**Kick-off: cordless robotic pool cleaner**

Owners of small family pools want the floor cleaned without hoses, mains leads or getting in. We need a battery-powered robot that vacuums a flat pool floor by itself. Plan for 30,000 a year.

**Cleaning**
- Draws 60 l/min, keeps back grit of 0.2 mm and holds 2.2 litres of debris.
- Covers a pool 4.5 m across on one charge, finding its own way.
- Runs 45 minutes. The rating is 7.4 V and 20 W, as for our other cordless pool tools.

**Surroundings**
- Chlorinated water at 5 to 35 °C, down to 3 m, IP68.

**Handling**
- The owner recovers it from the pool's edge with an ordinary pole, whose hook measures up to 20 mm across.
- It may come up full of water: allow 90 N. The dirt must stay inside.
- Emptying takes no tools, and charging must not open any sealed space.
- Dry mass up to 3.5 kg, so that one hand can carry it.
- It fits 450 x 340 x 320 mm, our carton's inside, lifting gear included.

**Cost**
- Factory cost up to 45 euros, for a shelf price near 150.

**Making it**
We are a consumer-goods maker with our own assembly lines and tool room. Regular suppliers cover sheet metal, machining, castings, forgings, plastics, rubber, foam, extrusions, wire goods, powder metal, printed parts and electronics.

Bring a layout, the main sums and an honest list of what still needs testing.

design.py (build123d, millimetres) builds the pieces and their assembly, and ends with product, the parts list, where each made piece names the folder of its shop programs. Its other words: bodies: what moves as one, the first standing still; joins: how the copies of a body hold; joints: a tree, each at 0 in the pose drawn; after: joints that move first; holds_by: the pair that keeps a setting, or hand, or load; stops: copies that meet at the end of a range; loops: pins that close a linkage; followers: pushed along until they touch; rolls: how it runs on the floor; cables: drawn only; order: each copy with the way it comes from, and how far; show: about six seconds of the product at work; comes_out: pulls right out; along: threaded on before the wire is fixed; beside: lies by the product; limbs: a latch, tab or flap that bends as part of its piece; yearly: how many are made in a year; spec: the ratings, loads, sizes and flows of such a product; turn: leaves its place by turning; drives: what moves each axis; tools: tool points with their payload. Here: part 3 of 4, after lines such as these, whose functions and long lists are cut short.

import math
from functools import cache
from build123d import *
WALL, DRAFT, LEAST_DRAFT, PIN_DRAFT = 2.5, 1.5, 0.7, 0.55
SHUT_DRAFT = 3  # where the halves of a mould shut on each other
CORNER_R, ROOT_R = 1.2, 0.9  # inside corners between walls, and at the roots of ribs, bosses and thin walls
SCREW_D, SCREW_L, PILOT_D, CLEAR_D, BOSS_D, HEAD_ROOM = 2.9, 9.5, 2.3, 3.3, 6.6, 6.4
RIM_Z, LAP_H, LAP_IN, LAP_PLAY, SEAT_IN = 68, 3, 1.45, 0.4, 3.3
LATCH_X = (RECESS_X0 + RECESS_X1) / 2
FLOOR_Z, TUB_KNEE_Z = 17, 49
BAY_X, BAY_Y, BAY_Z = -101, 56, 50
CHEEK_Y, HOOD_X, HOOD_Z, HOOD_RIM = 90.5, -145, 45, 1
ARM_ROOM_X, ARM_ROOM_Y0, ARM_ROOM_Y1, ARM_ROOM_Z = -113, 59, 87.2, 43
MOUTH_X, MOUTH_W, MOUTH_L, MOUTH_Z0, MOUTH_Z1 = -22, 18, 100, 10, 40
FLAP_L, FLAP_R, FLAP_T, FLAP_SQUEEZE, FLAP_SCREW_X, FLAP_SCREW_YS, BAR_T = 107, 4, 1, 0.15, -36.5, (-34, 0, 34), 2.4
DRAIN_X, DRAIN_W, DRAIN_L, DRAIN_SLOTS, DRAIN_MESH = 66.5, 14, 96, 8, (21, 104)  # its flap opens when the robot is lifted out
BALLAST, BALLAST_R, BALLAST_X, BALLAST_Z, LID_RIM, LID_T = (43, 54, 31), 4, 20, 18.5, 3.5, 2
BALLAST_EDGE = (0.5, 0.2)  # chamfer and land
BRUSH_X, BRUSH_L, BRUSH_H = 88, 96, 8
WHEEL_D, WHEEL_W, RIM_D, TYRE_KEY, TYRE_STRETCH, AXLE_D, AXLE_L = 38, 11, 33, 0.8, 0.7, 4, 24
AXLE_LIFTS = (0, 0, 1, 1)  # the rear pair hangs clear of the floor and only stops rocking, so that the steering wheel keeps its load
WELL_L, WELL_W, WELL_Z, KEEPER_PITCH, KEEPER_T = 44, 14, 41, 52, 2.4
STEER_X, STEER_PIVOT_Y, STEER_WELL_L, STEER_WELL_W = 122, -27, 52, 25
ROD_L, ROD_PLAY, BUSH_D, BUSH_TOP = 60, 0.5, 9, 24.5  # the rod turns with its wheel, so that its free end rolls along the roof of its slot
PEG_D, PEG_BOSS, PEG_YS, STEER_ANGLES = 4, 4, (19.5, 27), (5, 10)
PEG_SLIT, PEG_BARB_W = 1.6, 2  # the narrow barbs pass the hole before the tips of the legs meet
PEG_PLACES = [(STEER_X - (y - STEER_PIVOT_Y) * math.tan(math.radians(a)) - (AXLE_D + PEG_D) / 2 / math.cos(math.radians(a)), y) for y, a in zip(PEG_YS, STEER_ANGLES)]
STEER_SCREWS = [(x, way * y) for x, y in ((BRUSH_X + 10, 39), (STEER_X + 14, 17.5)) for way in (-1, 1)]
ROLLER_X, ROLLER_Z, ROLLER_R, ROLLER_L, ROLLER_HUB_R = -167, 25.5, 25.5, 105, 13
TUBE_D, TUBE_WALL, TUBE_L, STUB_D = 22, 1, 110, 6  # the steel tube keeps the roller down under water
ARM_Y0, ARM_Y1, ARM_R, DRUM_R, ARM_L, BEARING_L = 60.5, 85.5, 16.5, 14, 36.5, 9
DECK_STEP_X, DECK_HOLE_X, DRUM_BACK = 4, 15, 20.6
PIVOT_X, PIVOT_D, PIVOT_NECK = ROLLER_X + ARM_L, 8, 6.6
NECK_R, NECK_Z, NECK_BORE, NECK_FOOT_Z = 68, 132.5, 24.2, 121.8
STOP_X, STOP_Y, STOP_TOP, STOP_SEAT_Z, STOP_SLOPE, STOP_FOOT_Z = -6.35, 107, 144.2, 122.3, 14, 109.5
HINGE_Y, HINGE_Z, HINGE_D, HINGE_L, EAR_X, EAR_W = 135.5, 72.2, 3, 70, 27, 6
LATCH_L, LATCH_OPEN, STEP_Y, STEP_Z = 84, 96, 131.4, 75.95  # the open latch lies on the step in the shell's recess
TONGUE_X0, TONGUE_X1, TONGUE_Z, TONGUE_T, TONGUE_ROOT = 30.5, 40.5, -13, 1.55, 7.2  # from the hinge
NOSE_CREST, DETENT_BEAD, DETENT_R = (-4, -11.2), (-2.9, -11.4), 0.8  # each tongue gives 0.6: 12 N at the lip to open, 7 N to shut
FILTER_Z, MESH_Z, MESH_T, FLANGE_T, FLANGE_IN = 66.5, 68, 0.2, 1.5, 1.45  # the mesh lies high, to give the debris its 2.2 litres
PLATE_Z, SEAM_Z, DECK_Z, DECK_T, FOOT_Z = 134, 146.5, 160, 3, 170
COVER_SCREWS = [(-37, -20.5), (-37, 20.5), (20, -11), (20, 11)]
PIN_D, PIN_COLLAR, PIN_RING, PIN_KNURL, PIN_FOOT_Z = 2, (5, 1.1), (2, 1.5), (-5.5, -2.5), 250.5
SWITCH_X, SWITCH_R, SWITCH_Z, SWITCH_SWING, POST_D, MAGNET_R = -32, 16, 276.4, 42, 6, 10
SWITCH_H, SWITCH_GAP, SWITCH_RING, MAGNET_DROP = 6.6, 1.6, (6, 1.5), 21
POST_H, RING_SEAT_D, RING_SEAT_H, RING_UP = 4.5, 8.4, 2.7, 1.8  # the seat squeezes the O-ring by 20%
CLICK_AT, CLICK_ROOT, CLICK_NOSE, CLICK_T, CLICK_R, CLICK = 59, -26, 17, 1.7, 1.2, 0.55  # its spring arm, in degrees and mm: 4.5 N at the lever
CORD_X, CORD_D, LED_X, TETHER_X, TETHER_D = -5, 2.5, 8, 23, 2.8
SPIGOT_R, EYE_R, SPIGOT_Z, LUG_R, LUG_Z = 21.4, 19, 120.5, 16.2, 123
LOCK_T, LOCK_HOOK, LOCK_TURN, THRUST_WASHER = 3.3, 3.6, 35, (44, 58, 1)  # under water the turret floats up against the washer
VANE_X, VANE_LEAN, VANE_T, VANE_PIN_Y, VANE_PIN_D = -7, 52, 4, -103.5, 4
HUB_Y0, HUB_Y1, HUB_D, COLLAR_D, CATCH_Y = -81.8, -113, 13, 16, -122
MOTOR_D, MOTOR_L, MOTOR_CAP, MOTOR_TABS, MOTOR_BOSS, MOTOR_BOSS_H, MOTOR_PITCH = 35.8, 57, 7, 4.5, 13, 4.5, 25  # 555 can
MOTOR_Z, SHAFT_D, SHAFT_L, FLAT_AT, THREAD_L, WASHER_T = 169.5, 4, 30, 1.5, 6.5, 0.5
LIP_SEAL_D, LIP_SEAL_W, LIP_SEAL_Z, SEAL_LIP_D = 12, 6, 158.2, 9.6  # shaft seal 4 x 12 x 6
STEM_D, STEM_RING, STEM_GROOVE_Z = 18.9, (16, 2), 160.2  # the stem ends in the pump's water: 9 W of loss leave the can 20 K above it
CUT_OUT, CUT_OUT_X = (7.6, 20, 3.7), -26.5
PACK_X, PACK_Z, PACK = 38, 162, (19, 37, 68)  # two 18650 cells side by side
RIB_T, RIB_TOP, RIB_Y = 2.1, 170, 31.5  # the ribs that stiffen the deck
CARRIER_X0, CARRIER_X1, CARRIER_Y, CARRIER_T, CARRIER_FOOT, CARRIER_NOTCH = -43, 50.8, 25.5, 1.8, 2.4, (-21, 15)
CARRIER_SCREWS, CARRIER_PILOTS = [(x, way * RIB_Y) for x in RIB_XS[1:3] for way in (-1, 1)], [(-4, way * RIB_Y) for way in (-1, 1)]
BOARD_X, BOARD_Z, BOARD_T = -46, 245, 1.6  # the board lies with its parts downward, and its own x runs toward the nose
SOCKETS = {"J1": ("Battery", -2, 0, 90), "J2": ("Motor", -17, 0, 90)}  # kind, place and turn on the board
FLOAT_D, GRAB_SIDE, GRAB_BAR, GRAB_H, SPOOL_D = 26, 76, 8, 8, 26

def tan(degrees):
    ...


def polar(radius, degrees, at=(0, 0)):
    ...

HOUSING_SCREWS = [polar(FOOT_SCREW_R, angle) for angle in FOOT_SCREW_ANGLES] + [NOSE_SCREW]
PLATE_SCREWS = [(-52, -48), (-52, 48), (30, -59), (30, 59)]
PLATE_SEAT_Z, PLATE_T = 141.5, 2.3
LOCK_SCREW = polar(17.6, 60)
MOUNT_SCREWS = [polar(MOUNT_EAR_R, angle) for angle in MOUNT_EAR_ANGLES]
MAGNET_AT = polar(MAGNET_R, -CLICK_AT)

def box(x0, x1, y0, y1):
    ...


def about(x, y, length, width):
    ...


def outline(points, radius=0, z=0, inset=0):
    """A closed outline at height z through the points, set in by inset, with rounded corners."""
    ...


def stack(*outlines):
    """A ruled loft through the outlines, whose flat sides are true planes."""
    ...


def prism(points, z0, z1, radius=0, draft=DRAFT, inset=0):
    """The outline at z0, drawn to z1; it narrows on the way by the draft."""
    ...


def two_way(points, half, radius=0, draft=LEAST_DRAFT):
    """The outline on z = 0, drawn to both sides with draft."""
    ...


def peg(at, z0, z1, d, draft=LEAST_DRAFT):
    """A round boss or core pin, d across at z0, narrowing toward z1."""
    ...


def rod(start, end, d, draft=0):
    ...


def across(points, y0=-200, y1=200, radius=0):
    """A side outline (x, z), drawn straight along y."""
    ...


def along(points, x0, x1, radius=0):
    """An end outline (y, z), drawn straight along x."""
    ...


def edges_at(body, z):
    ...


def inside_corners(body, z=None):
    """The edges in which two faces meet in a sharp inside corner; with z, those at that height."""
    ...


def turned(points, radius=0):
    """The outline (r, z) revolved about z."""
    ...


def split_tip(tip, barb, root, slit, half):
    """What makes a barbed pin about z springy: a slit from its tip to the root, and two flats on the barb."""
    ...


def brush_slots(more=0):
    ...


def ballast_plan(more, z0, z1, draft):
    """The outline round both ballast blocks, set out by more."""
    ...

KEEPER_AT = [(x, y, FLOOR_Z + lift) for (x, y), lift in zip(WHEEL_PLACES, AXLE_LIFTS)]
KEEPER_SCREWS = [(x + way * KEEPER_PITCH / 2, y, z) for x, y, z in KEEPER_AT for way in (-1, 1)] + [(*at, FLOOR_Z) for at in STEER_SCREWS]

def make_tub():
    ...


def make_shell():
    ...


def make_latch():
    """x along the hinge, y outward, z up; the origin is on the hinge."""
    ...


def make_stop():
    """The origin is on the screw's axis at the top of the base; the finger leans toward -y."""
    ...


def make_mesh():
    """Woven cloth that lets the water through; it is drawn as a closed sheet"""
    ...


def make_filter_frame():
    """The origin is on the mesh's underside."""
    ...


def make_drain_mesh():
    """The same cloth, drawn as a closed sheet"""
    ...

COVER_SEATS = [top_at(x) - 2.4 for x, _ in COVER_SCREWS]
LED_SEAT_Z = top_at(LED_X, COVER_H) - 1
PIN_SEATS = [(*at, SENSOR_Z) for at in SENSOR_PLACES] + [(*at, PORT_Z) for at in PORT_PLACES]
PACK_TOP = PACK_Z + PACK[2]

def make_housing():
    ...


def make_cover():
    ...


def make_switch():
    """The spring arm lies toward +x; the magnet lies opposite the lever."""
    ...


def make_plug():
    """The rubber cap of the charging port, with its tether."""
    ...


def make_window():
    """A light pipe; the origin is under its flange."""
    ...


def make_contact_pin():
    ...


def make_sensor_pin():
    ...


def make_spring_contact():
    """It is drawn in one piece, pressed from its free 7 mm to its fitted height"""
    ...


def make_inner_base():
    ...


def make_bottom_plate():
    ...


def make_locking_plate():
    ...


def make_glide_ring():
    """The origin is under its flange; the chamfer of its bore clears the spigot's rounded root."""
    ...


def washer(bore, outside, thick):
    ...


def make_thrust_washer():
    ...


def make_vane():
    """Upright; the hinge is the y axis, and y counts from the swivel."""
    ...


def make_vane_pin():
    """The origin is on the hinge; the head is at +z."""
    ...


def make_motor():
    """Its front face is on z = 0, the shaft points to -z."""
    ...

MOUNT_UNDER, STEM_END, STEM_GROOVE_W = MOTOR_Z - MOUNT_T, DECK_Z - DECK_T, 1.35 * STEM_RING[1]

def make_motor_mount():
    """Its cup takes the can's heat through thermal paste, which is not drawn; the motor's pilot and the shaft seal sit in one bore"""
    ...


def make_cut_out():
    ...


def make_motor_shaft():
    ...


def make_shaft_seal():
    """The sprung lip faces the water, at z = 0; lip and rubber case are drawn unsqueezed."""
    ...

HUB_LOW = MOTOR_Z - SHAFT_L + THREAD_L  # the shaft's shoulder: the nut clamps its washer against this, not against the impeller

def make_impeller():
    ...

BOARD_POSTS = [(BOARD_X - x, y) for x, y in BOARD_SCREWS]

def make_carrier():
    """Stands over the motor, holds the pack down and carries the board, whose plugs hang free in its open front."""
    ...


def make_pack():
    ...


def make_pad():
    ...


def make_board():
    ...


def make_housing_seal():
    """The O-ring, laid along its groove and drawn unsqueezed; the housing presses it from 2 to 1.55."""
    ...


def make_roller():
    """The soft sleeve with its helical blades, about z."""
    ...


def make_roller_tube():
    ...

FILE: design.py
def make_roller_cap():
    """The origin is on the tube's end; the stub axle points to +z."""
    r, face, shoulder, tip = TUBE_D / 2 - TUBE_WALL, *(y - TUBE_L / 2 for y in (ARM_Y0 - 0.8, ARM_Y1 - BEARING_L - 0.3, ARM_Y1 - 2.5))
    with BuildPart() as cap:
        add(turned([(r - 2, -10), (r - 0.6, -10), (r - 0.12, -9.4), (r - 0.03, 0), (TUBE_D / 2 + 0.5, 0), (TUBE_D / 2 + 0.4, face), (5.6, face),
                    (4.4, face + 1.5), (4.2, shoulder), (STUB_D / 2 + 0.07, shoulder), (STUB_D / 2, tip - 0.6), (STUB_D / 2 - 0.6, tip), (1.1, tip),
                    (1.2, shoulder - 2), (2, shoulder - 2.5), (2.2, face - 0.8), (3.6, face - 2.4), (r - 2.2, face - 2.4)]))
    return cap.part


ARM_TAB = [(-2, -19.5), (0.5, -19.5), (0.5, -14.4), (10.5, -14.4), (10.5, -19.5), (13, -19.5), (13, -12), (-2, -12)]  # from the pivot
TAB_Y, PIVOT_HEAD = ARM_Y1 - 2.2, 10.4


def arm_side(r, tail):
    """The side outline of an arm: round about the roller; behind the pivot square below and rounded above."""
    return [(-r, -r), (ARM_L + tail, -r), (ARM_L + tail + r * tan(1), 0), (ARM_L + tail, r), (-r, r)]


def arm_plate(y0, y1, r):
    """A side plate from y0 to y1, drafted up and down from the roller's height."""
    plate = across(arm_side(r, 12.8), y0 - 1, y1 + 1, [r - 0.01, 2, 0, 12, r - 0.01])
    return plate & two_way(box(-30, 70, y0, y1), r + 1)


def arm_outer_holes():
    """The bearing and the C-shaped slot round it."""
    with BuildPart() as holes:
        add(rod((0, ARM_Y1 + 1, 0), (0, ARM_Y1 - 2.8, 0), 20.5, 1) - rod((0, ARM_Y1 + 2, 0), (0, ARM_Y1 - 4, 0), 11.6, -1) - across([(0, -5), (20, -8), (20, 8), (0, 5)]))
        add(rod((0, ARM_Y1 + 1, 0), (0, ARM_Y1 - BEARING_L, 0), STUB_D + 0.8, 0.5))
    return holes.part


def arm_pivot_hole():
    return rod((ARM_L, ARM_ROOM_Y1, 0), (ARM_L, ARM_ROOM_Y0, 0), PIVOT_D + 0.8, 0.52)


def drum_side(inset=0):
    """Round about the roller; behind the step its top is a flat deck."""
    r, deck, step, back = DRUM_R - inset, ARM_R - 0.8 - inset, DECK_STEP_X + inset, DRUM_BACK - inset
    return [(-r, -r), (back, -r), (back + 0.4, 0), (back, deck), (step + 0.2, deck), (step, r), (-r, r)], [r - 0.01, 2, 0, 1, 0.5, 0, r - 0.01]


def deck_hole():
    return peg((DECK_HOLE_X, (ARM_Y0 + ARM_Y1) / 2), ARM_R, ARM_R - 4, 4.5, 1)


def arm_drum_room():
    """The hollow of the drum, open toward the roller, less the bearing's boss."""
    side, radii = drum_side(2.2)
    room = prism(side, 1 - ARM_Y0, 2.8 - ARM_Y1, radii, 1)
    return Plane.XZ * room.fillet(ROOT_R, edges_at(room, 2.8 - ARM_Y1)) - rod((0, ARM_Y1, 0), (0, ARM_Y1 - BEARING_L, 0), 11.6, 1)


@cache
def make_left_arm():
    """The +y arm; the origin is on the roller's axis, and y counts from the robot's middle."""
    side, radii = drum_side()
    drum = across([*side[:3], (DRUM_BACK + 0.05, DRUM_R), side[-1]], ARM_Y0 + 1.5, ARM_Y1 - 1.5, [*radii[:3], 2, radii[-1]])  # without its deck
    with BuildPart() as arm:
        add([arm_plate(ARM_Y1 - 3, ARM_Y1, ARM_R), arm_plate(ARM_Y0, ARM_Y0 + 3, ARM_R - 0.5), drum])
        add([prism(box(20, ARM_L - 5, ARM_Y0 + 1.5, ARM_Y1 - 1.5), -1.2, 1.2, draft=0), rod((ARM_L, ARM_ROOM_Y0 + 0.5, 0), (ARM_L, ARM_Y1 - 1.5, 0), PIVOT_D + 4.8)])
        fillet([edge for edge in inside_corners(arm) if edge.center().Y > ARM_Y0 + 1], ROOT_R)
        add([across(side, ARM_Y0 + 1.5, ARM_Y1 - 1.5, radii), rod((ARM_L, ARM_Y1 - 2, 0), (ARM_L, ARM_ROOM_Y1 - 0.5, 0), PIVOT_D + 4.6)])
        # the tab under the cheek limits the arm's drop
        add(Plane.XZ * prism([(ARM_L + x, z) for x, z in ARM_TAB], -TAB_Y, -CHEEK_Y, draft=LEAST_DRAFT))
        add([arm_drum_room(), arm_outer_holes(), arm_pivot_hole(), deck_hole()], mode=Mode.SUBTRACT)
    return arm.part


def make_right_arm():
    with BuildPart() as arm:
        add(make_left_arm())
        mirror(about=Plane.XZ, mode=Mode.REPLACE)
    return arm.part


def pivot_bore():
    return peg((0, 0), CHEEK_Y + 3.5, BAY_Y - 4, 4.2, LEAST_DRAFT)


def make_pivot_pin():
    """About z, which counts from the robot's middle."""
    r, neck, barb, tip = PIVOT_D / 2, PIVOT_NECK / 2, BAY_Y - 0.35, BAY_Y - 3.2
    with BuildPart() as pin:
        add(turned([(0, tip), (neck - 0.3, tip), (neck + 0.6, barb - 0.7), (neck + 0.6, barb), (neck, barb), (neck, ARM_ROOM_Y0 + 0.4), (r, ARM_ROOM_Y0 + 1.1),
                    (r, CHEEK_Y), (PIVOT_HEAD / 2, CHEEK_Y), (PIVOT_HEAD / 2, CHEEK_Y + 2.6), (0, CHEEK_Y + 2.6)], [0] * 9 + [0.8, 0]))
        add([pivot_bore(), *split_tip(tip, barb + 0.2, barb + 16, 1.8, 2.2)], mode=Mode.SUBTRACT)
    return pin.part

def rim_section(r):
    """Half of the rim's face, from its edge to the ridge that keys the tyre."""
    return [(r - 0.1, WHEEL_W / 2), (r, 2.2), (r + TYRE_KEY, 1.2), (r + TYRE_KEY + 0.03, 0)]


def wheel(hub, bore, seat):
    """A wheel with a web and six spokes, about z; its bore is straight over the seat's length, and opens toward both ends."""
    r, w, h, b = RIM_D / 2, WHEEL_W / 2, hub / 2, bore / 2
    half = [(b, seat / 2), (b + (h - seat / 2) * tan(LEAST_DRAFT), h - 0.4), (b + 0.5, h), (b + 2.1, h), (b + 2.3, 1.1), (r - 2, 1.1), (r - 1.8, w), *rim_section(r)]
    radii = [0, 0, 0, 0, 0.6, 0.6, 0, 0.4, 0, 0, 0]
    with BuildPart() as body:
        add(turned(half + [(x, -z) for x, z in half[-2::-1]], radii + radii[-2::-1]))
        add([two_way(box(b + 1.5, r - 1.2, -0.8, 0.8), w - 1).rotate(Axis.Z, 60 * k) for k in range(6)])
    return body.part


def make_support_wheel():
    return wheel(WELL_W - 0.8, AXLE_D + 0.3, 4)


def make_steering_wheel():
    return wheel(STEER_WELL_W - 2.6, AXLE_D, 12)


def make_tyre():
    """Soft, so that the wheels hold against the jet's side push; it is stretched over the rim's ridge."""
    r, w = WHEEL_D / 2, WHEEL_W / 2
    half = [*rim_section((RIM_D - TYRE_STRETCH) / 2)[::-1], (r - 0.6, w), (r - 0.1, w / 2), (r, 0)]
    radii = [0, 0, 0, 0, 1, 0, 0]
    with BuildPart() as tyre:
        add(turned(half + [(x, -z) for x, z in half[-2:0:-1]], radii + radii[-2:0:-1]))
    return tyre.part


def make_steering_rod():
    """The grooves in its middle third bite into the wheel; they are drawn smooth, at their mean size"""
    with BuildPart() as pin:
        add([dowel(AXLE_D, ROD_L), peg((0, 0), ROD_L / 3, 2 * ROD_L / 3, AXLE_D + 0.09, 0)])
    return pin.part


PIVOT_FOOT = -AXLE_D / 2 - ROD_PLAY + 0.1


def rod_seat():
    r = AXLE_D / 2 + 0.15
    return rod((0, -9, -0.12), (0, 9, -0.12), 2 * r) + prism(about(0, 0, 2 * r, 18), -0.12, PIVOT_FOOT - 1, draft=-SHUT_DRAFT)


def make_axle_pivot():
    """The bearing of the steering rod's fixed end, which swivels in its socket; the origin is on the rod's axis."""
    with BuildPart() as bush:
        add(peg((0, 0), PIVOT_FOOT, BUSH_TOP - WHEEL_D / 2, BUSH_D + 0.1))
        chamfer(bush.faces().sort_by(Axis.Z)[-1].edges(), 0.5)
        gate_flat = prism(box(BUSH_D / 2 - 0.5, BUSH_D, -BUSH_D, BUSH_D), PIVOT_FOOT, BUSH_TOP, draft=-LEAST_DRAFT)  # keeps the gate's stub off the socket
        add([rod_seat(), gate_flat], mode=Mode.SUBTRACT)
    return bush.part


def make_keeper():
    """Shuts a support wheel's axle in; it lies under z = 0."""
    with BuildPart() as keeper:
        with BuildSketch():
            SlotOverall(KEEPER_PITCH + 9, AXLE_L + 4)
            RectangleRounded(WELL_L - 4, WELL_W, 1.5, mode=Mode.SUBTRACT)
            with GridLocations(KEEPER_PITCH, 0, 2, 1):
                Circle(CLEAR_D / 2, mode=Mode.SUBTRACT)
        extrude(amount=-KEEPER_T)
        add([prism(about(way * (WELL_L / 2 - 1.1), 0, 1.8, WELL_W - 3), 0, 2, 0.5, 5) for way in (-1, 1)])
    return keeper.part


def make_rod_keeper():
    """Shuts the steering rod in, and takes the barbs of the locking pin and the brush; it lies under z = 0."""
    with BuildPart() as keeper:
        with BuildSketch():
            with Locations((STEER_X - 4, 0)):
                RectangleRounded(STEER_WELL_L + 14, ROD_L + 10, 8)
            with Locations((BRUSH_X + 4, 0)):
                RectangleRounded(21.5, BRUSH_L + 17, 4)
            with Locations((STEER_X, 0)):
                RectangleRounded(STEER_WELL_L - 2, STEER_WELL_W - 1, 4, mode=Mode.SUBTRACT)
            with Locations(*STEER_SCREWS):
                Circle(CLEAR_D / 2, mode=Mode.SUBTRACT)
        extrude(amount=-KEEPER_T)
        add([peg(at, -KEEPER_T, -KEEPER_T - PEG_BOSS, PEG_D + 3.6, 1) for at in PEG_PLACES])
        add([prism(box(STEER_X - 18, STEER_X + 5, -ROD_L / 2 - 2, ROD_L / 2 + 2), 0, -ROD_PLAY, 1), *(prism(slot, 0, -KEEPER_T, draft=0) for slot in brush_slots()),
             *(peg(at, 0, -KEEPER_T - PEG_BOSS, PEG_D + 0.2, 0) for at in PEG_PLACES)], mode=Mode.SUBTRACT)
    return keeper.part


def make_locking_pin():
    """The origin is on its head's bearing face; the barbs' sloping backs let it be pulled out by hand."""
    r, barb, tip = PEG_D / 2, PEG_BOSS + KEEPER_T - ROD_PLAY + 0.05, PEG_BOSS + KEEPER_T + AXLE_D - 0.3
    with BuildPart() as pin:
        head = [(0, -2.8), (4.2, -2.8), (4.3, -1), (3.5, 0), (r, 0)]
        add(turned(head + [(r, tip - 0.6), (r - 0.4, tip), (0, tip)], [0, 0.8] + [0] * 6))
        add(turned([(0, barb), (r, barb), (r + 0.45, barb + 0.45), (r + 0.45, barb + 0.7), (r, barb + 2), (0, barb + 2)])
            & prism(about(0, 0, PEG_BARB_W, 2 * PEG_D), 0, tip, draft=0))
        add(along(about(0, tip, PEG_SLIT, 2 * (tip + 0.6)), -PEG_D, PEG_D, 0.4 * PEG_SLIT), mode=Mode.SUBTRACT)
    return pin.part


FLAP_X0, FLAP_X1, FLAP_ROOT = FLAP_SCREW_X - 5, MOUTH_X + MOUTH_W / 2 + 3.5, FLAP_SCREW_X + 5


def make_flap():
    with BuildPart() as flap:
        with BuildSketch():
            with Locations(((FLAP_X0 + FLAP_X1) / 2, 0)):
                RectangleRounded(FLAP_X1 - FLAP_X0, FLAP_L, FLAP_R)
            with Locations(*[(FLAP_SCREW_X, y) for y in FLAP_SCREW_YS]):
                Circle(CLEAR_D / 2, mode=Mode.SUBTRACT)
        extrude(amount=FLAP_T)
    return flap.part


def make_flap_bar():
    with BuildPart() as bar:
        with BuildSketch():
            RectangleRounded(9, MOUTH_L, 3)
            with Locations(*[(0, y) for y in FLAP_SCREW_YS]):
                Circle(CLEAR_D / 2, mode=Mode.SUBTRACT)
        extrude(amount=BAR_T)
    return bar.part


def make_ballast():
    """Its chamfers clear the pocket's rounded corners, and end in a land that keeps the punches' rims blunt."""
    plan, high, (edge, land) = about(0, 0, *BALLAST[:2]), BALLAST[2], BALLAST_EDGE
    with BuildPart() as ballast:
        add([prism(plan, edge, high - edge, BALLAST_R, 0), prism(plan, edge, 0, BALLAST_R, 45, land), prism(plan, high - edge, high, BALLAST_R, 45, land)])
    return ballast.part


def make_ballast_lid():
    """It lies under z = 0, carries the blocks on its ribs and keeps them dry; its energy director is drawn melted down"""
    high = BALLAST_Z - FLOOR_Z
    with BuildPart() as lid:
        add([ballast_plan(LID_RIM, 0, -LID_T, 3), ballast_plan(0.45, 0, high, 10)])
        add(ballast_plan(-1.3, 0, high, -3), mode=Mode.SUBTRACT)
        add([prism(about(0, y, BALLAST[0] - 1, 1.3), 0, high, draft=3) for y in (-8, 8)])
    return lid.part


def make_washer():
    return washer(3.2, 7, WASHER_T)


STRIP_W, STRIP_H, TUFTS, LEG_W = 4.4, 4.4, 22, 8.6


def make_brush_holder():
    """A channel with a snap leg at each end; z = 0 is its lower edge."""
    high, end = BRUSH_H, BRUSH_L / 2
    catch = high + KEEPER_T + 0.1
    with BuildPart() as holder:
        add(prism(about(0, 0, 9.4, BRUSH_L + 1), 0, high, 1, 1))
        for way in (-1, 1):
            leg = [(end - 1, 0), (end + 5.05, 0), (end + 5.2, catch), (end + 6, catch), (end + 6, catch + 0.6),
                   (end + 4.6, catch + 3.4), (end + 3.7, catch + 3.4), (end + 3.4, 2), (end - 1, 2)]
            add(along([(way * y, z) for y, z in leg], -5, 5) & prism(about(0, 0, LEG_W, 200), 0, 20, draft=SHUT_DRAFT))
        add(prism(about(0, 0, STRIP_W + 0.2, BRUSH_L - 3.8), 0, high - 2.4, draft=LEAST_DRAFT), mode=Mode.SUBTRACT)
    return holder.part


def make_brush_strip():
    """The top of its back is on z = 0; each tuft of bristles is drawn as one solid"""
    with BuildPart() as strip:
        Box(STRIP_W, BRUSH_L - 4, STRIP_H, align=(Align.CENTER, Align.CENTER, Align.MAX))
        add([peg((0, 4.1 * (k - (TUFTS - 1) / 2)), -STRIP_H, 2.4 + KEEPER_T - FLOOR_Z, 2.6, -3) for k in range(TUFTS)])
    return strip.part


def make_float():
    with BuildPart() as ball:
        Sphere(FLOAT_D / 2, rotation=(0, 0, 90))
        Cylinder(CORD_D / 2 + 0.4, FLOAT_D, mode=Mode.SUBTRACT)
    return ball.part


GRAB_IN = GRAB_SIDE / 2 * tan(30)  # from the middle to a side
GRAB_END = -GRAB_IN - 11


def grab_bore():
    return rod((GRAB_END - 1, 0, 0), (-GRAB_IN + GRAB_BAR + 0.5, 0, 0), CORD_D + 1.2, PIN_DRAFT)


@cache
def make_grab_frame():
    """A triangle for the pole's hook, with a spool for spare cord on its -x side."""
    corners = [polar(2 * GRAB_IN, a) for a in (0, 120, 240)]
    with BuildPart() as frame:
        add(two_way(corners, GRAB_H / 2, 3, 1.5))
        add(stack(*(outline(corners, 3, z, GRAB_BAR - abs(z) * tan(1.5)) for z in (-GRAB_H, 0, GRAB_H))), mode=Mode.SUBTRACT)
        for way in (-1, 1):
            add(prism(corners, way * GRAB_H / 2, way * 1.1, 3, 1, 2) - prism(corners, way * GRAB_H / 2, way * 1.1, 3, -1, GRAB_BAR - 2)
                - prism(box(-40, 0, -3.8, 3.8), -9, 9, draft=0), mode=Mode.SUBTRACT)
        add(Plane.YZ * turned([(0, -GRAB_IN + 1), (3.9, -GRAB_IN + 1), (3.9, GRAB_END + 3), (SPOOL_D / 2, GRAB_END + 2.3),
                               (SPOOL_D / 2, GRAB_END + 0.4), (0, GRAB_END)], [0, 0, 1, 0.8, 0.8, 0]))
        add(grab_bore(), mode=Mode.SUBTRACT)
    return frame.part


def pan_screw(d, length, head, point):
    with BuildPart() as screw:
        add(turned([(0, -length), (point[0] / 2, -length), (d / 2, point[1] - length), (d / 2, 0), (head / 2, 0), (head / 2, 2.4), (0, 2.4)],
                   [0, 0, 0, 0, 0, 1.2, 0]))
        for turn in (0, 90):
            add(Rot(0, 0, turn) * across([(-1.6, 2.5), (-0.5, 0.8), (0.5, 0.8), (1.6, 2.5)], -0.35, 0.35), mode=Mode.SUBTRACT)
    return screw.part


def make_screw():
    return pan_screw(SCREW_D, SCREW_L, 5.5, (0.6, 2.3))


def make_motor_screw():
    return pan_screw(3, 6, 5.6, (2.3, 0.35))


def make_nut():
    with BuildPart() as nut:
        with BuildSketch():
            RegularPolygon(2.75, 6, major_radius=False)
        extrude(amount=2.4)
        add(peg((0, 0), 2.4, 4, 5.2, 14))
        Cylinder(1.5, 10, mode=Mode.SUBTRACT)
    return nut.part


def dowel(d, length):
    with BuildPart() as pin:
        Cylinder(d / 2, length, align=(Align.CENTER, Align.CENTER, Align.MIN))
        chamfer(pin.edges().filter_by(GeomType.CIRCLE), d / 10)
    return pin.part


def make_hinge_pin():
    return dowel(HINGE_D, HINGE_L)


def make_axle():
    return dowel(AXLE_D, AXLE_L)


def make_magnet():
    with BuildPart() as magnet:
        Cylinder(3, 3, align=(Align.CENTER, Align.CENTER, Align.MIN))
        chamfer(magnet.edges().filter_by(GeomType.CIRCLE), 0.18)
    return magnet.part


def o_ring(bore, cord):
    with BuildPart() as ring:
        Torus((bore + cord) / 2, cord / 2)
    return ring.part


def make_switch_ring():
    return o_ring(*SWITCH_RING)


def make_pin_ring():
    return o_ring(*PIN_RING)


def make_stem_ring():
    return o_ring(*STEM_RING)


# JST VH connectors: ways, pitch, body length over the outer pins, width, height of the header, height when mated
CONNECTORS = {"Battery": (3, 3.96, 3.9, 8.5, 3.2, 16.5), "Motor": (2, 3.96, 3.9, 8.5, 3.2, 16.5)}
POST_W, POST_HOLE = 1.14, 1.7  # of the VH header


def pins_of(kind):
    ways, pitch = CONNECTORS[kind][:2]
    return [((k - (ways - 1) / 2) * pitch, 0) for k in range(ways)]


def connector(kind):
    """A keyed header on z = 0, its pins along x, drawn in one piece with its plug"""
    ways, pitch, over, width, low, high = CONNECTORS[kind]
    length = (ways - 1) * pitch + over
    with BuildPart() as pair:
        Box(length, width, low, align=(Align.CENTER, Align.CENTER, Align.MIN))
        add(prism(about(0, 0, length - 0.6, width - 1.6), low, high, 0.4, 0))
        add(prism(about(0, width / 2 - 0.6, pitch, 1.2), low, high - 1.5, draft=0))
        add([prism(about(*at, POST_W, POST_W), 0, -3.7, draft=0) for at in pins_of(kind)])
    return pair.part


def make_battery_connector():
    return connector("Battery")


def make_motor_connector():
    return connector("Motor")


# Where the moving and repeated pieces stand
SIDES = (1, -1)
AXLE_AT, ROD_Z = [(x, y, z + AXLE_D / 2) for x, y, z in KEEPER_AT], WHEEL_D / 2
ALONG_Y = Rotation(90, 0, 0)
UPSIDE_DOWN = Rotation(180, 0, 0)
ROLLER_AT = Location((ROLLER_X, 0, ROLLER_Z))
SWITCH_AT = Location((SWITCH_X, 0, SWITCH_Z + 0.05), (0, 0, CLICK_AT - SWITCH_SWING))
LATCH_AT = {side: Location((LATCH_X, side * HINGE_Y, HINGE_Z), (0, 0, 90 - 90 * side)) for side in SIDES}
STOP_AT = [Rotation(0, 0, turn) * Location((STOP_X, -STOP_Y, STOP_SEAT_Z)) for turn in (0, 180)]
FLAP_AT = [Location((0, 0, MOUTH_Z1)), Location((DRAIN_X - MOUTH_X, 0, FLOOR_Z)) * UPSIDE_DOWN]  # on the mouth, and under the drain
BAR_AT = [at * Location((FLAP_SCREW_X, 0, FLAP_T - FLAP_SQUEEZE)) for at in FLAP_AT]
BOARD_AT = Location((BOARD_X, 0, BOARD_Z), (0, 180, 0))
PLUG_AT = {name: BOARD_AT * Location((x, y, BOARD_T), (0, 0, turn)) for name, (_, x, y, turn) in SOCKETS.items()}
CORD_WAY, FLOAT_R, GRAB_R, GRAB_TILT = 42, (175, 205), 250, 6.8
FLOAT_AT = [Rotation(0, 0, CORD_WAY) * Location((r, 0, FLOAT_D / 2), (0, 90, 0)) for r in FLOAT_R]
GRAB_AT = Rotation(0, 0, CORD_WAY) * Location((GRAB_R, 0, SPOOL_D / 2), (0, GRAB_TILT, 0)) * Location((-GRAB_END, 0, 0))
SCREWS = {
    "keepers": [Location((x, y, z - KEEPER_T)) * UPSIDE_DOWN for x, y, z in KEEPER_SCREWS],
    **{name: [at * Location((0, y, BAR_T)) for y in FLAP_SCREW_YS] for name, at in zip(("flap", "drain"), BAR_AT)},
    "stops": [at * Location((0, 0, STOP_FOOT_Z - STOP_SEAT_Z - WALL)) * UPSIDE_DOWN for at in STOP_AT],
    "mount": [Location((*at, MOTOR_Z)) for at in MOUNT_SCREWS],
    "carrier": [Location((*at, RIB_TOP + CARRIER_FOOT)) for at in CARRIER_SCREWS],
    "board": [Location((*at, BOARD_Z)) for at in BOARD_POSTS],
    "housing": [Location((*at, DECK_Z - DECK_T)) * UPSIDE_DOWN for at in HOUSING_SCREWS],
    "plate": [Location((*at, PLATE_SEAT_Z)) * UPSIDE_DOWN for at in PLATE_SCREWS],
    "cover": [Location((*at, seat)) for at, seat in zip(COVER_SCREWS, COVER_SEATS)],
    "lock": [Location((*LOCK_SCREW, SPIGOT_Z - LOCK_T)) * UPSIDE_DOWN],
}

if __name__ == "__main__":
    screw, latch, stop, cap, pivot = make_screw(), make_latch(), make_stop(), make_roller_cap(), make_pivot_pin()
    support_wheel, tyre, axle, keeper = make_support_wheel(), make_tyre(), make_axle(), make_keeper()
    hinge_pin, motor_screw, flap, flap_bar = make_hinge_pin(), make_motor_screw(), make_flap(), make_flap_bar()
    contact_pin, sensor_pin, pin_ring, spring_contact = make_contact_pin(), make_sensor_pin(), make_pin_ring(), make_spring_contact()
    ballast, ball = make_ballast(), make_float()
    assembly = Compound(children=[
        Location() * make_tub(),  # Tub-1
        *[Location((BALLAST_X, side * BALLAST[1] / 2, BALLAST_Z)) * ballast for side in SIDES],  # Ballast
        Location((BALLAST_X, 0, FLOOR_Z)) * make_ballast_lid(),  # Ballast lid-1
        *[at * flap for at in FLAP_AT],  # Inlet flap
        *[at * flap_bar for at in BAR_AT],  # Flap bar
        Location((DRAIN_X, 0, FLOOR_Z + WALL)) * make_drain_mesh(),  # Drain mesh-1
        *[Location(at) * ALONG_Y * support_wheel for at in AXLE_AT],  # Support wheel
        *[Location((x, y + AXLE_L / 2, z)) * ALONG_Y * axle for x, y, z in AXLE_AT],  # Wheel axle
        *[Location(at) * keeper for at in KEEPER_AT],  # Axle keeper
        Location((STEER_X, 0, ROD_Z)) * ALONG_Y * make_steering_wheel(),  # Steering wheel-1
        *[Location(at) * ALONG_Y * tyre for at in [*AXLE_AT, (STEER_X, 0, ROD_Z)]],  # Tyre
        Location((STEER_X, ROD_L / 2, ROD_Z)) * ALONG_Y * make_steering_rod(),  # Steering rod-1
        Location((STEER_X, STEER_PIVOT_Y, ROD_Z)) * make_axle_pivot(),  # Axle pivot-1
        Location((0, 0, FLOOR_Z)) * make_rod_keeper(),  # Rod keeper-1
        Location((*PEG_PLACES[0], FLOOR_Z - KEEPER_T - PEG_BOSS)) * make_locking_pin(),  # Axle locking pin-1
        Location((BRUSH_X, 0, FLOOR_Z - KEEPER_T - BRUSH_H)) * make_brush_holder(),  # Brush holder-1
        Location((BRUSH_X, 0, FLOOR_Z - KEEPER_T - 2.4)) * make_brush_strip(),  # Brush strip-1
        ROLLER_AT * ALONG_Y * Rotation(0, 0, 30) * make_roller(),  # Roller-1
        ROLLER_AT * ALONG_Y * make_roller_tube(),  # Roller tube-1
        *[ROLLER_AT * Location((0, side * TUBE_L / 2, 0), (-90 * side, 0, 0)) * cap for side in SIDES],  # Roller cap
        ROLLER_AT * make_left_arm(),  # Left roller arm-1
        ROLLER_AT * make_right_arm(),  # Right roller arm-1
        *[Location((PIVOT_X, 0, ROLLER_Z), (-90 * side, 0, 0)) * pivot for side in SIDES],  # Pivot pin
        Location((0, 0, MESH_Z)) * make_filter_frame(),  # Filter frame-1
        Location((0, 0, MESH_Z)) * make_mesh(),  # Filter mesh-1
        Location() * make_shell(),  # Top shell-1
        *[LATCH_AT[side] * latch for side in SIDES],  # Latch
        *[Location((LATCH_X - HINGE_L / 2, side * HINGE_Y, HINGE_Z), (0, 90, 0)) * hinge_pin for side in SIDES],  # Hinge pin
        *[at * stop for at in STOP_AT],  # Vane stop
        Location((0, 0, NECK_Z)) * make_glide_ring(),  # Glide ring-1
        Location((0, 0, SPIGOT_Z)) * make_thrust_washer(),  # Thrust washer-1
        Location() * make_locking_plate(),  # Locking plate-1
        Location() * make_bottom_plate(),  # Bottom plate-1
        Location() * make_inner_base(),  # Inner base-1
        Location() * make_housing_seal(),  # Housing O-ring-1
        Location((0, 0, LIP_SEAL_Z)) * make_shaft_seal(),  # Shaft seal-1
        Location() * make_motor_mount(),  # Motor mount-1
        Location((0, 0, STEM_GROOVE_Z + STEM_GROOVE_W / 2)) * make_stem_ring(),  # Mount O-ring-1
        Location((CUT_OUT_X, 0, MOTOR_Z)) * make_cut_out(),  # Thermal cut-out-1
        Location() * make_carrier(),  # Board carrier-1
        Location((0, 0, MOTOR_Z)) * make_motor(),  # Pump motor-1
        Location((0, 0, MOTOR_Z)) * make_motor_shaft(),  # Motor shaft-1
        *[Location((0, side * MOTOR_PITCH / 2, MOUNT_UNDER)) * UPSIDE_DOWN * motor_screw for side in SIDES],  # Motor screw
        Location() * make_impeller(),  # Impeller-1
        Location((0, 0, HUB_LOW - WASHER_T)) * make_washer(),  # Washer-1
        Location((0, 0, HUB_LOW - WASHER_T)) * UPSIDE_DOWN * make_nut(),  # Impeller nut-1
        Location((PACK_X, 0, PACK_Z)) * make_pack(),  # Battery pack-1
        Location((PACK_X, 0, PACK_TOP)) * make_pad(),  # Battery pad-1
        BOARD_AT * make_board(),  # Control board-1
        PLUG_AT["J1"] * make_battery_connector(),  # Battery connector-1
        PLUG_AT["J2"] * make_motor_connector(),  # Motor connector-1
        *[Location((x, y, BOARD_Z)) * spring_contact for x, y, _ in PIN_SEATS],  # Spring contact
        Location() * make_housing(),  # Turret housing-1
        *[Location(at) * sensor_pin for at in PIN_SEATS[:2]],  # Sensor pin
        *[Location(at) * contact_pin for at in PIN_SEATS[2:]],  # Contact pin
        *[Location((x, y, z - 0.7 * PIN_RING[1])) * pin_ring for x, y, z in PIN_SEATS],  # Pin O-ring
        Location((LED_X, 0, LED_SEAT_Z)) * make_window(),  # LED window-1
        SWITCH_AT * make_switch(),  # Switch-1
        SWITCH_AT * Location((*MAGNET_AT, 0.6 - MAGNET_DROP)) * make_magnet(),  # Switch magnet-1
        SWITCH_AT * Location((0, 0, RING_UP)) * make_switch_ring(),  # Switch O-ring-1
        Location() * make_plug(),  # Charging plug-1
        Location() * make_cover(),  # Top cover-1
        Location((VANE_X, 0, SEAM_Z), (0, -VANE_LEAN, 0)) * make_vane(),  # Vane-1
        Location((VANE_X, VANE_PIN_Y, SEAM_Z), (0, -90, 0)) * make_vane_pin(),  # Vane pin-1
        *[at * ball for at in FLOAT_AT],  # Float
        GRAB_AT * make_grab_frame(),  # Grab frame-1
        *[at * screw for places in SCREWS.values() for at in places],  # Screw
    ])

SLATE, ORANGE, DARK = "#46525a plastic", "#f07c14 plastic", "#2e3134 plastic"
ACETAL, STAINLESS = "acetal (POM)", "stainless steel 316"
A4 = {"material": STAINLESS, "finish": "stainless steel"}
MOTOR = "brushed DC motor 555, 7.4 V, 3000 rpm unloaded, 0.05 N m rated, inner fan, 4 mm D shaft with an M3 end, with suppression capacitors"
UP, DOWN, X, Y = [0, 0, 1], [0, 0, -1], [1, 0, 0], [0, 1, 0]
ARM_UP, ARM_DOWN = 4, 14
WHEELS = ["front left wheel", "front right wheel", "rear left wheel", "rear right wheel"]
LATCHES = ["left latch", "right latch"]
TONGUES = [(f"{name} tongue {n + 1}", k, way * (TONGUE_X0 + TONGUE_X1) / 2) for k, name in enumerate(LATCHES) for n, way in enumerate(SIDES)]
PINS = ["Sensor pin-1", "Sensor pin-2", "Contact pin-1", "Contact pin-2"]


def made(name, material, finish):
    return {name: {"folder": name.lower().replace(" ", "_"), "material": material, "finish": finish}}


def copies(name, count):
    return [f"{name}-{k + 1}" for k in range(count)]


def screws(*groups):
    kinds = [group for group, places in SCREWS.items() for _ in places]
    return [copy for copy, kind in zip(copies("Screw", len(kinds)), kinds) if kind in groups]


def put(names, way=UP, travel=60):
    return {"put": [names] if isinstance(names, str) else names, "from": list(way), "travel": travel}


def group(name, first, *steps):
    return {"group": name, "steps": [{"put": [first] if isinstance(first, str) else first}, *steps]}


def hinge(name, on, at, axis, **more):
    return {"name": name, "type": "hinge", "on": on, "moves": name, "at": list(at), "axis": list(axis), **more}


def spot(at, x=0, y=0, z=0):
    return list((at * Pos(x, y, z)).position)


def wire(colour, d, *points):
    """A wire in the turret, by its points: place and direction."""
    return {"d": d, "finish": colour + " plastic", "through": [["turret", list(at), list(way)] for at, way in points]}


def plug_end(socket, pin):
    kind = SOCKETS[socket][0]
    return spot(PLUG_AT[socket], *pins_of(kind)[pin - 1], CONNECTORS[kind][-1]), UP


FORE, TAB_Z = (-1, 0, 0), MOTOR_Z + MOTOR_L + MOTOR_TABS / 2
CORD_OUT = [*polar(1, CORD_WAY), 0]

product = {
    "name": "Cordless robotic pool cleaner",
    "yearly": 30000,
    "pieces": {
        **made("Tub", "ABS", ORANGE),
        **made("Top shell", "ABS", SLATE),
        **made("Latch", "ABS", SLATE),
        **made("Vane stop", "ABS", ORANGE),
        **made("Filter frame", "ABS", DARK),
        **made("Inlet flap", "silicone", "white rubber"),
        **made("Flap bar", "ABS", DARK),
        **made("Ballast", "sintered steel", "blackened steel"),
        **made("Ballast lid", "ABS", ORANGE),
        **made("Support wheel", ACETAL, DARK),
        **made("Axle keeper", "ABS", DARK),
        **made("Steering wheel", ACETAL, DARK),
        **made("Tyre", "TPE", "black rubber"),
        **made("Axle pivot", ACETAL, DARK),
        **made("Rod keeper", "ABS", ORANGE),
        **made("Axle locking pin", ACETAL, DARK),
        **made("Brush holder", "ABS", DARK),
        **made("Roller", "TPE", "#f58a2a plastic"),
        **made("Roller tube", STAINLESS, "stainless steel"),
        **made("Roller cap", "ABS", DARK),
        **made("Left roller arm", "ABS", DARK),
        **made("Right roller arm", "ABS", DARK),
        **made("Pivot pin", ACETAL, DARK),
        **made("Glide ring", ACETAL, "light grey plastic"),
        **made("Locking plate", ACETAL, DARK),
        **made("Bottom plate", "ABS", ORANGE),
        **made("Inner base", "ABS", SLATE),
        **made("Motor mount", "aluminium A380", "black paint"),
        **made("Board carrier", "PC-ABS V0", DARK),
        **made("Impeller", "PP-GF30", DARK),
        **made("Battery pad", "foam", "black foam"),
        **made("Control board", "FR4", "green"),
        **made("Turret housing", "ABS", SLATE),
        **made("Contact pin", STAINLESS, "stainless steel"),
        **made("Sensor pin", STAINLESS, "stainless steel"),
        **made("LED window", "PC", "clear"),
        **made("Switch", "ABS", "black plastic"),
        **made("Charging plug", "silicone", "#f07c14 rubber"),
        **made("Top cover", "ABS", SLATE),
        **made("Vane", "PP", "#45484c plastic"),
        **made("Vane pin", ACETAL, DARK),
        **made("Float", "foam", DARK),
        **made("Grab frame", "PP", DARK),
        "Pump motor": {"bought": MOTOR, "finish": "zinc steel", "material": "steel", "grams": 205,
                       "threads": [{"male": False, "d": 3, "pitch": 0.5, "from": [0, side * MOTOR_PITCH / 2, 0],
                                    "to": [0, side * MOTOR_PITCH / 2, 4]} for side in SIDES]},
        "Motor shaft": {"bought": MOTOR, **A4, "grams": 8,
                        "threads": [{"male": True, "d": 3, "pitch": 0.5, "from": [0, 0, THREAD_L - SHAFT_L], "to": [0, 0, -SHAFT_L]}]},
        "Thermal cut-out": {"bought": "bimetal thermal cut-out KSD9700, opens at 70 C, 10 A, with leads", "finish": "white plastic", "material": "PBT-GF30", "grams": 2},
        "Battery pack": {"bought": "Li-ion battery 2S 18650, 7.4 V 3.0 Ah, with protection board and thermistor",
                         "finish": "blue plastic", "material": "PVC", "grams": 105},
        "Battery connector": {"bought": "JST VH connector, 3 ways, 10 A, header and latching plug", "finish": "white plastic", "material": "PA6", "grams": 2},
        "Motor connector": {"bought": "JST VH connector, 2 ways, 10 A, header and latching plug", "finish": "white plastic", "material": "PA6", "grams": 1.4},
        "Spring contact": {"bought": "spring-loaded contact, surface mount, flat 3 mm plunger, 7 mm free, 2.5 mm stroke, 1 N, 2 A, gold plated",
                           "finish": "gold", "material": "brass C360", "grams": 0.3},
        "Shaft seal": {"bought": "rotary shaft seal 4 x 12 x 6, FKM, stainless garter spring",
                       "finish": "black rubber", "material": "rubber FKM", "grams": 1},
        "Housing O-ring": {"bought": "O-ring 134 x 2, silicone 50 Shore A", "finish": "red rubber", "material": "silicone", "grams": 1.6},
        "Switch O-ring": {"bought": "ORING 6x1.5", "material": "rubber EPDM"},
        "Pin O-ring": {"bought": "ORING 2x1.5", "material": "rubber EPDM"},
        "Mount O-ring": {"bought": "ORING 16x2", "material": "rubber EPDM"},
        "Thrust washer": {"bought": "PTFE thrust washer 44 x 58 x 1", "finish": "white plastic", "material": "PTFE", "grams": 2.4},
        "Switch magnet": {"bought": "MAGNET 6x3"},
        "Filter mesh": {"bought": "woven wire mesh, 180 micron, stainless 316, cut to shape", **A4, "grams": 38},
        "Drain mesh": {"bought": "woven wire mesh, 180 micron, stainless 316, cut to 21 x 104", **A4, "grams": 1.2},
        "Brush strip": {"bought": "strip brush 92 x 12, 0.1 nylon bristles in a PVC back", "finish": "black plastic", "material": "PVC", "grams": 3},
        "Wheel axle": {"bought": "ISO2338 4x24", **A4},
        "Steering rod": {"bought": "grooved pin ISO 8742 4 x 60, grooved in its middle third, stainless A4", **A4, "grams": 6},
        "Hinge pin": {"bought": "ISO2338 3x70", **A4},
        "Washer": {"bought": "ISO7089 M3", **A4},
        "Screw": {"bought": "TAPPING 2.9x9.5", **A4},
        "Motor screw": {"bought": "ISO7045 M3x6", **A4},  # with a nylon locking patch, which is not drawn
        "Impeller nut": {"bought": "ISO10511 M3", **A4},
    },
    "bodies": {
        "base": ["Tub-1"],
        **{name: [f"Support wheel-{k + 1}", f"Tyre-{k + 1}"] for k, name in enumerate(WHEELS)},
        "steering axle": ["Axle pivot-1"],
        "steering wheel": ["Steering wheel-1", "Tyre-5", "Steering rod-1"],
        "left arm": ["Left roller arm-1"],
        "right arm": ["Right roller arm-1"],
        "roller": ["Roller-1", "Roller tube-1", *copies("Roller cap", 2)],
        "lid": ["Top shell-1", "Glide ring-1", *copies("Vane stop", 2), *copies("Hinge pin", 2), *screws("stops")],
        "left latch": ["Latch-1"],
        "right latch": ["Latch-2"],
        "turret": ["Bottom plate-1", "Locking plate-1", "Thrust washer-1", "Inner base-1", "Housing O-ring-1", "Shaft seal-1",
                   "Motor mount-1", "Mount O-ring-1", "Pump motor-1", "Thermal cut-out-1", *copies("Motor screw", 2),
                   "Battery pack-1", "Battery pad-1", "Board carrier-1", "Control board-1", "Battery connector-1",
                   "Motor connector-1", *copies("Spring contact", 4), "Turret housing-1",
                   *PINS, *copies("Pin O-ring", 4), "LED window-1", "Charging plug-1", "Top cover-1", "Vane pin-1",
                   *screws("mount", "carrier", "board", "housing", "plate", "cover", "lock")],
        "impeller": ["Motor shaft-1", "Impeller-1", "Washer-1", "Impeller nut-1"],
        "switch": ["Switch-1", "Switch magnet-1", "Switch O-ring-1"],
        "vane": ["Vane-1"],
    },
    "joins": [
        ["Filter frame-1", "Filter mesh-1", "overmould"],
        ["Filter frame-1", "Tub-1", "rests"],  # the latched shell shuts its flange in
        ["Drain mesh-1", "Tub-1", "glue"],  # bedded in ABS cement
        ["Ballast lid-1", "Tub-1", "weld"],  # ultrasonic
        ["Roller-1", "Roller tube-1", "overmould"],
        *[[copy, "Roller tube-1", "glue"] for copy in copies("Roller cap", 2)],
        *[[tyre, rim, "press"] for tyre, rim in zip(copies("Tyre", 5), [*copies("Support wheel", 4), "Steering wheel-1"])],
        ["Steering rod-1", "Steering wheel-1", "press"],
        *[[copy, "Tub-1", "snap"] for copy in copies("Pivot pin", 2)],
        *[[copy, "Rod keeper-1", "snap"] for copy in ("Axle locking pin-1", "Brush holder-1")],
        ["Brush strip-1", "Brush holder-1", "glue"],
        *[[copy, "Top shell-1", "snap"] for copy in copies("Hinge pin", 2)],
        ["Glide ring-1", "Top shell-1", "rests"],
        ["Shaft seal-1", "Motor mount-1", "press"],
        ["Thermal cut-out-1", "Motor mount-1", "glue"],  # with heat-conducting adhesive
        ["Vane pin-1", "Inner base-1", "snap"],
        ["Battery pad-1", "Battery pack-1", "glue"],
        # only the headers are soldered: their plugs come off by hand
        *[[copy, "Control board-1", "solder"] for copy in ["Battery connector-1", "Motor connector-1", *copies("Spring contact", 4)]],
        *[[copy, "Turret housing-1", "press"] for copy in PINS],
        ["LED window-1", "Turret housing-1", "glue"],  # the pool's pressure seats its flange
        ["Charging plug-1", "Turret housing-1", "press"],  # it is pulled out by hand for charging, and then hangs on its tether
        ["Switch magnet-1", "Switch-1", "glue"],  # covered with epoxy against the water, which is not drawn
    ],

    "joints": [
        *[hinge(name, "base", at, Y) for name, at in zip(WHEELS, AXLE_AT)],
        # the range is that with the locking pin in its first hole; in the second it is 10 degrees
        hinge("steering axle", "base", (STEER_X, STEER_PIVOT_Y, ROD_Z + 3), UP, range=[0, STEER_ANGLES[0]], holds_by="load"),
        hinge("steering wheel", "steering axle", (STEER_X, STEER_PIVOT_Y, ROD_Z), Y),
        *[hinge(name, "base", (PIVOT_X, side * (ARM_Y0 + ARM_Y1) / 2, ROLLER_Z), Y, range=[-ARM_DOWN, ARM_UP], holds_by="load", lifted=True)
          for name, side in zip(("left arm", "right arm"), SIDES)],
        hinge("roller", "left arm", (ROLLER_X, ARM_Y1 - 5, ROLLER_Z), Y),
        {"name": "lid", "type": "slide", "on": "base", "moves": "lid", "at": [0, 0, RIM_Z], "axis": UP, "range": [0, 60],
         "comes_out": True, "holds_by": "hand", "after": {name: LATCH_OPEN for name in LATCHES}},
        *[hinge(name, "lid", (LATCH_X, side * HINGE_Y, HINGE_Z), (side, 0, 0), range=[0, LATCH_OPEN], holds_by=[f"Latch-{k + 1}", "Tub-1"])
          for k, (name, side) in enumerate(zip(LATCHES, SIDES))],
        # with the vane upright the jet swings the turret round; laid back, the vane's catch holds it against either vane stop
        hinge("turret", "lid", (0, 0, NECK_Z - 4), UP, holds_by="load", after={"vane": VANE_LEAN}),
        hinge("vane", "turret", (VANE_X, (HUB_Y0 + HUB_Y1) / 2, SEAM_Z), Y, range=[0, VANE_LEAN], holds_by="load"),
        hinge("impeller", "turret", (0, 0, MOTOR_Z), DOWN),
        hinge("switch", "turret", (SWITCH_X, 0, SWITCH_Z + 2), UP, range=[0, 2 * SWITCH_SWING], holds_by=["Switch-1", "Turret housing-1"]),
    ],
    "loops": [{"between": ["roller", "right arm"], "at": [ROLLER_X, 5 - ARM_Y1, ROLLER_Z], "axis": Y}],
    "stops": [
        *[{"joint": "vane", "at": at, "between": ["Vane-1", "Vane pin-1"]} for at in (0, VANE_LEAN)],
        *[{"joint": "switch", "at": at, "between": ["Switch-1", "Turret housing-1"]} for at in (0, 2 * SWITCH_SWING)],
        {"joint": "steering axle", "at": 0, "between": ["Steering rod-1", "Tub-1"]},
        {"joint": "steering axle", "at": STEER_ANGLES[0], "between": ["Steering rod-1", "Axle locking pin-1"]},
        *[{"joint": name, "at": at, "between": [copy, "Tub-1"]} for name, copy in (("left arm", "Left roller arm-1"), ("right arm", "Right roller arm-1"))
          for at in (-ARM_DOWN, ARM_UP)],
        *[{"joint": name, "at": at, "between": [f"Latch-{k + 1}", other]} for k, name in enumerate(LATCHES)
          for at, other in ((0, "Tub-1"), (LATCH_OPEN, "Top shell-1"))],
    ],
    "limbs": [*[{"name": name, "of": f"Inlet flap-{k + 1}", "box": [[FLAP_ROOT, -MOUTH_L, -1], [FLAP_X1 + 1, MOUTH_L, FLAP_T + 1]],
                 "at": spot(FLAP_AT[k], FLAP_ROOT, 0, FLAP_T), "axis": [0, -SIDES[k], 0], "range": [0, most]}
                for k, (name, most) in enumerate((("flap", 50), ("drain flap", 35)))],
              *[{"name": name, "of": f"Latch-{k + 1}", "box": [[x - 6, -8, TONGUE_Z - 3], [x + 6, TONGUE_ROOT - 2.4, NOSE_CREST[1] + 0.5]],
                 "at": spot(LATCH_AT[SIDES[k]], x, TONGUE_ROOT, TONGUE_Z - TONGUE_T / 2), "axis": [SIDES[k], 0, 0], "range": [0, 3.4]} for name, k, x in TONGUES],
              {"name": "switch spring", "of": "Switch-1", "box": [[SWITCH_R - CLICK_T - 1.3, -6.5, -1], [SWITCH_R + 2, 6.5, SWITCH_H + 1]],
               "at": spot(SWITCH_AT, *polar(SWITCH_R - CLICK_T / 2, CLICK_ROOT), SWITCH_H / 2), "axis": UP, "range": [0, 3.2]}],
    "followers": [*[{"joint": name, "between": [name, "Tub-1"], "toward": -1} for name, _, _ in TONGUES],
                  {"joint": "switch spring", "between": ["switch spring", "Turret housing-1"], "toward": -1}],
    # The jet pushes it along; no wheel is driven.
    "rolls": {"along": X, "wheels": [*[[name, f"Tyre-{k + 1}"] for k, name in enumerate(WHEELS) if not AXLE_LIFTS[k]],
                                     ["steering wheel", "Tyre-5"], ["roller", "Roller-1"]]},
    "drives": [{"joint": "impeller", "by": ["Pump motor-1", "Motor shaft-1"], "rated": 0.05, "peak": 0.15, "speed": 12000, "brake": False}],
    "tools": [{"on": "Tub-1", "at": [MOUTH_X, 0, MOUTH_Z1], "payload_kg": 2.2}],  # 2.2 litres of wet debris
    "beside": [*copies("Float", 2), "Grab frame-1"],  # they are threaded on the retrieval cord, and float on the pool in use
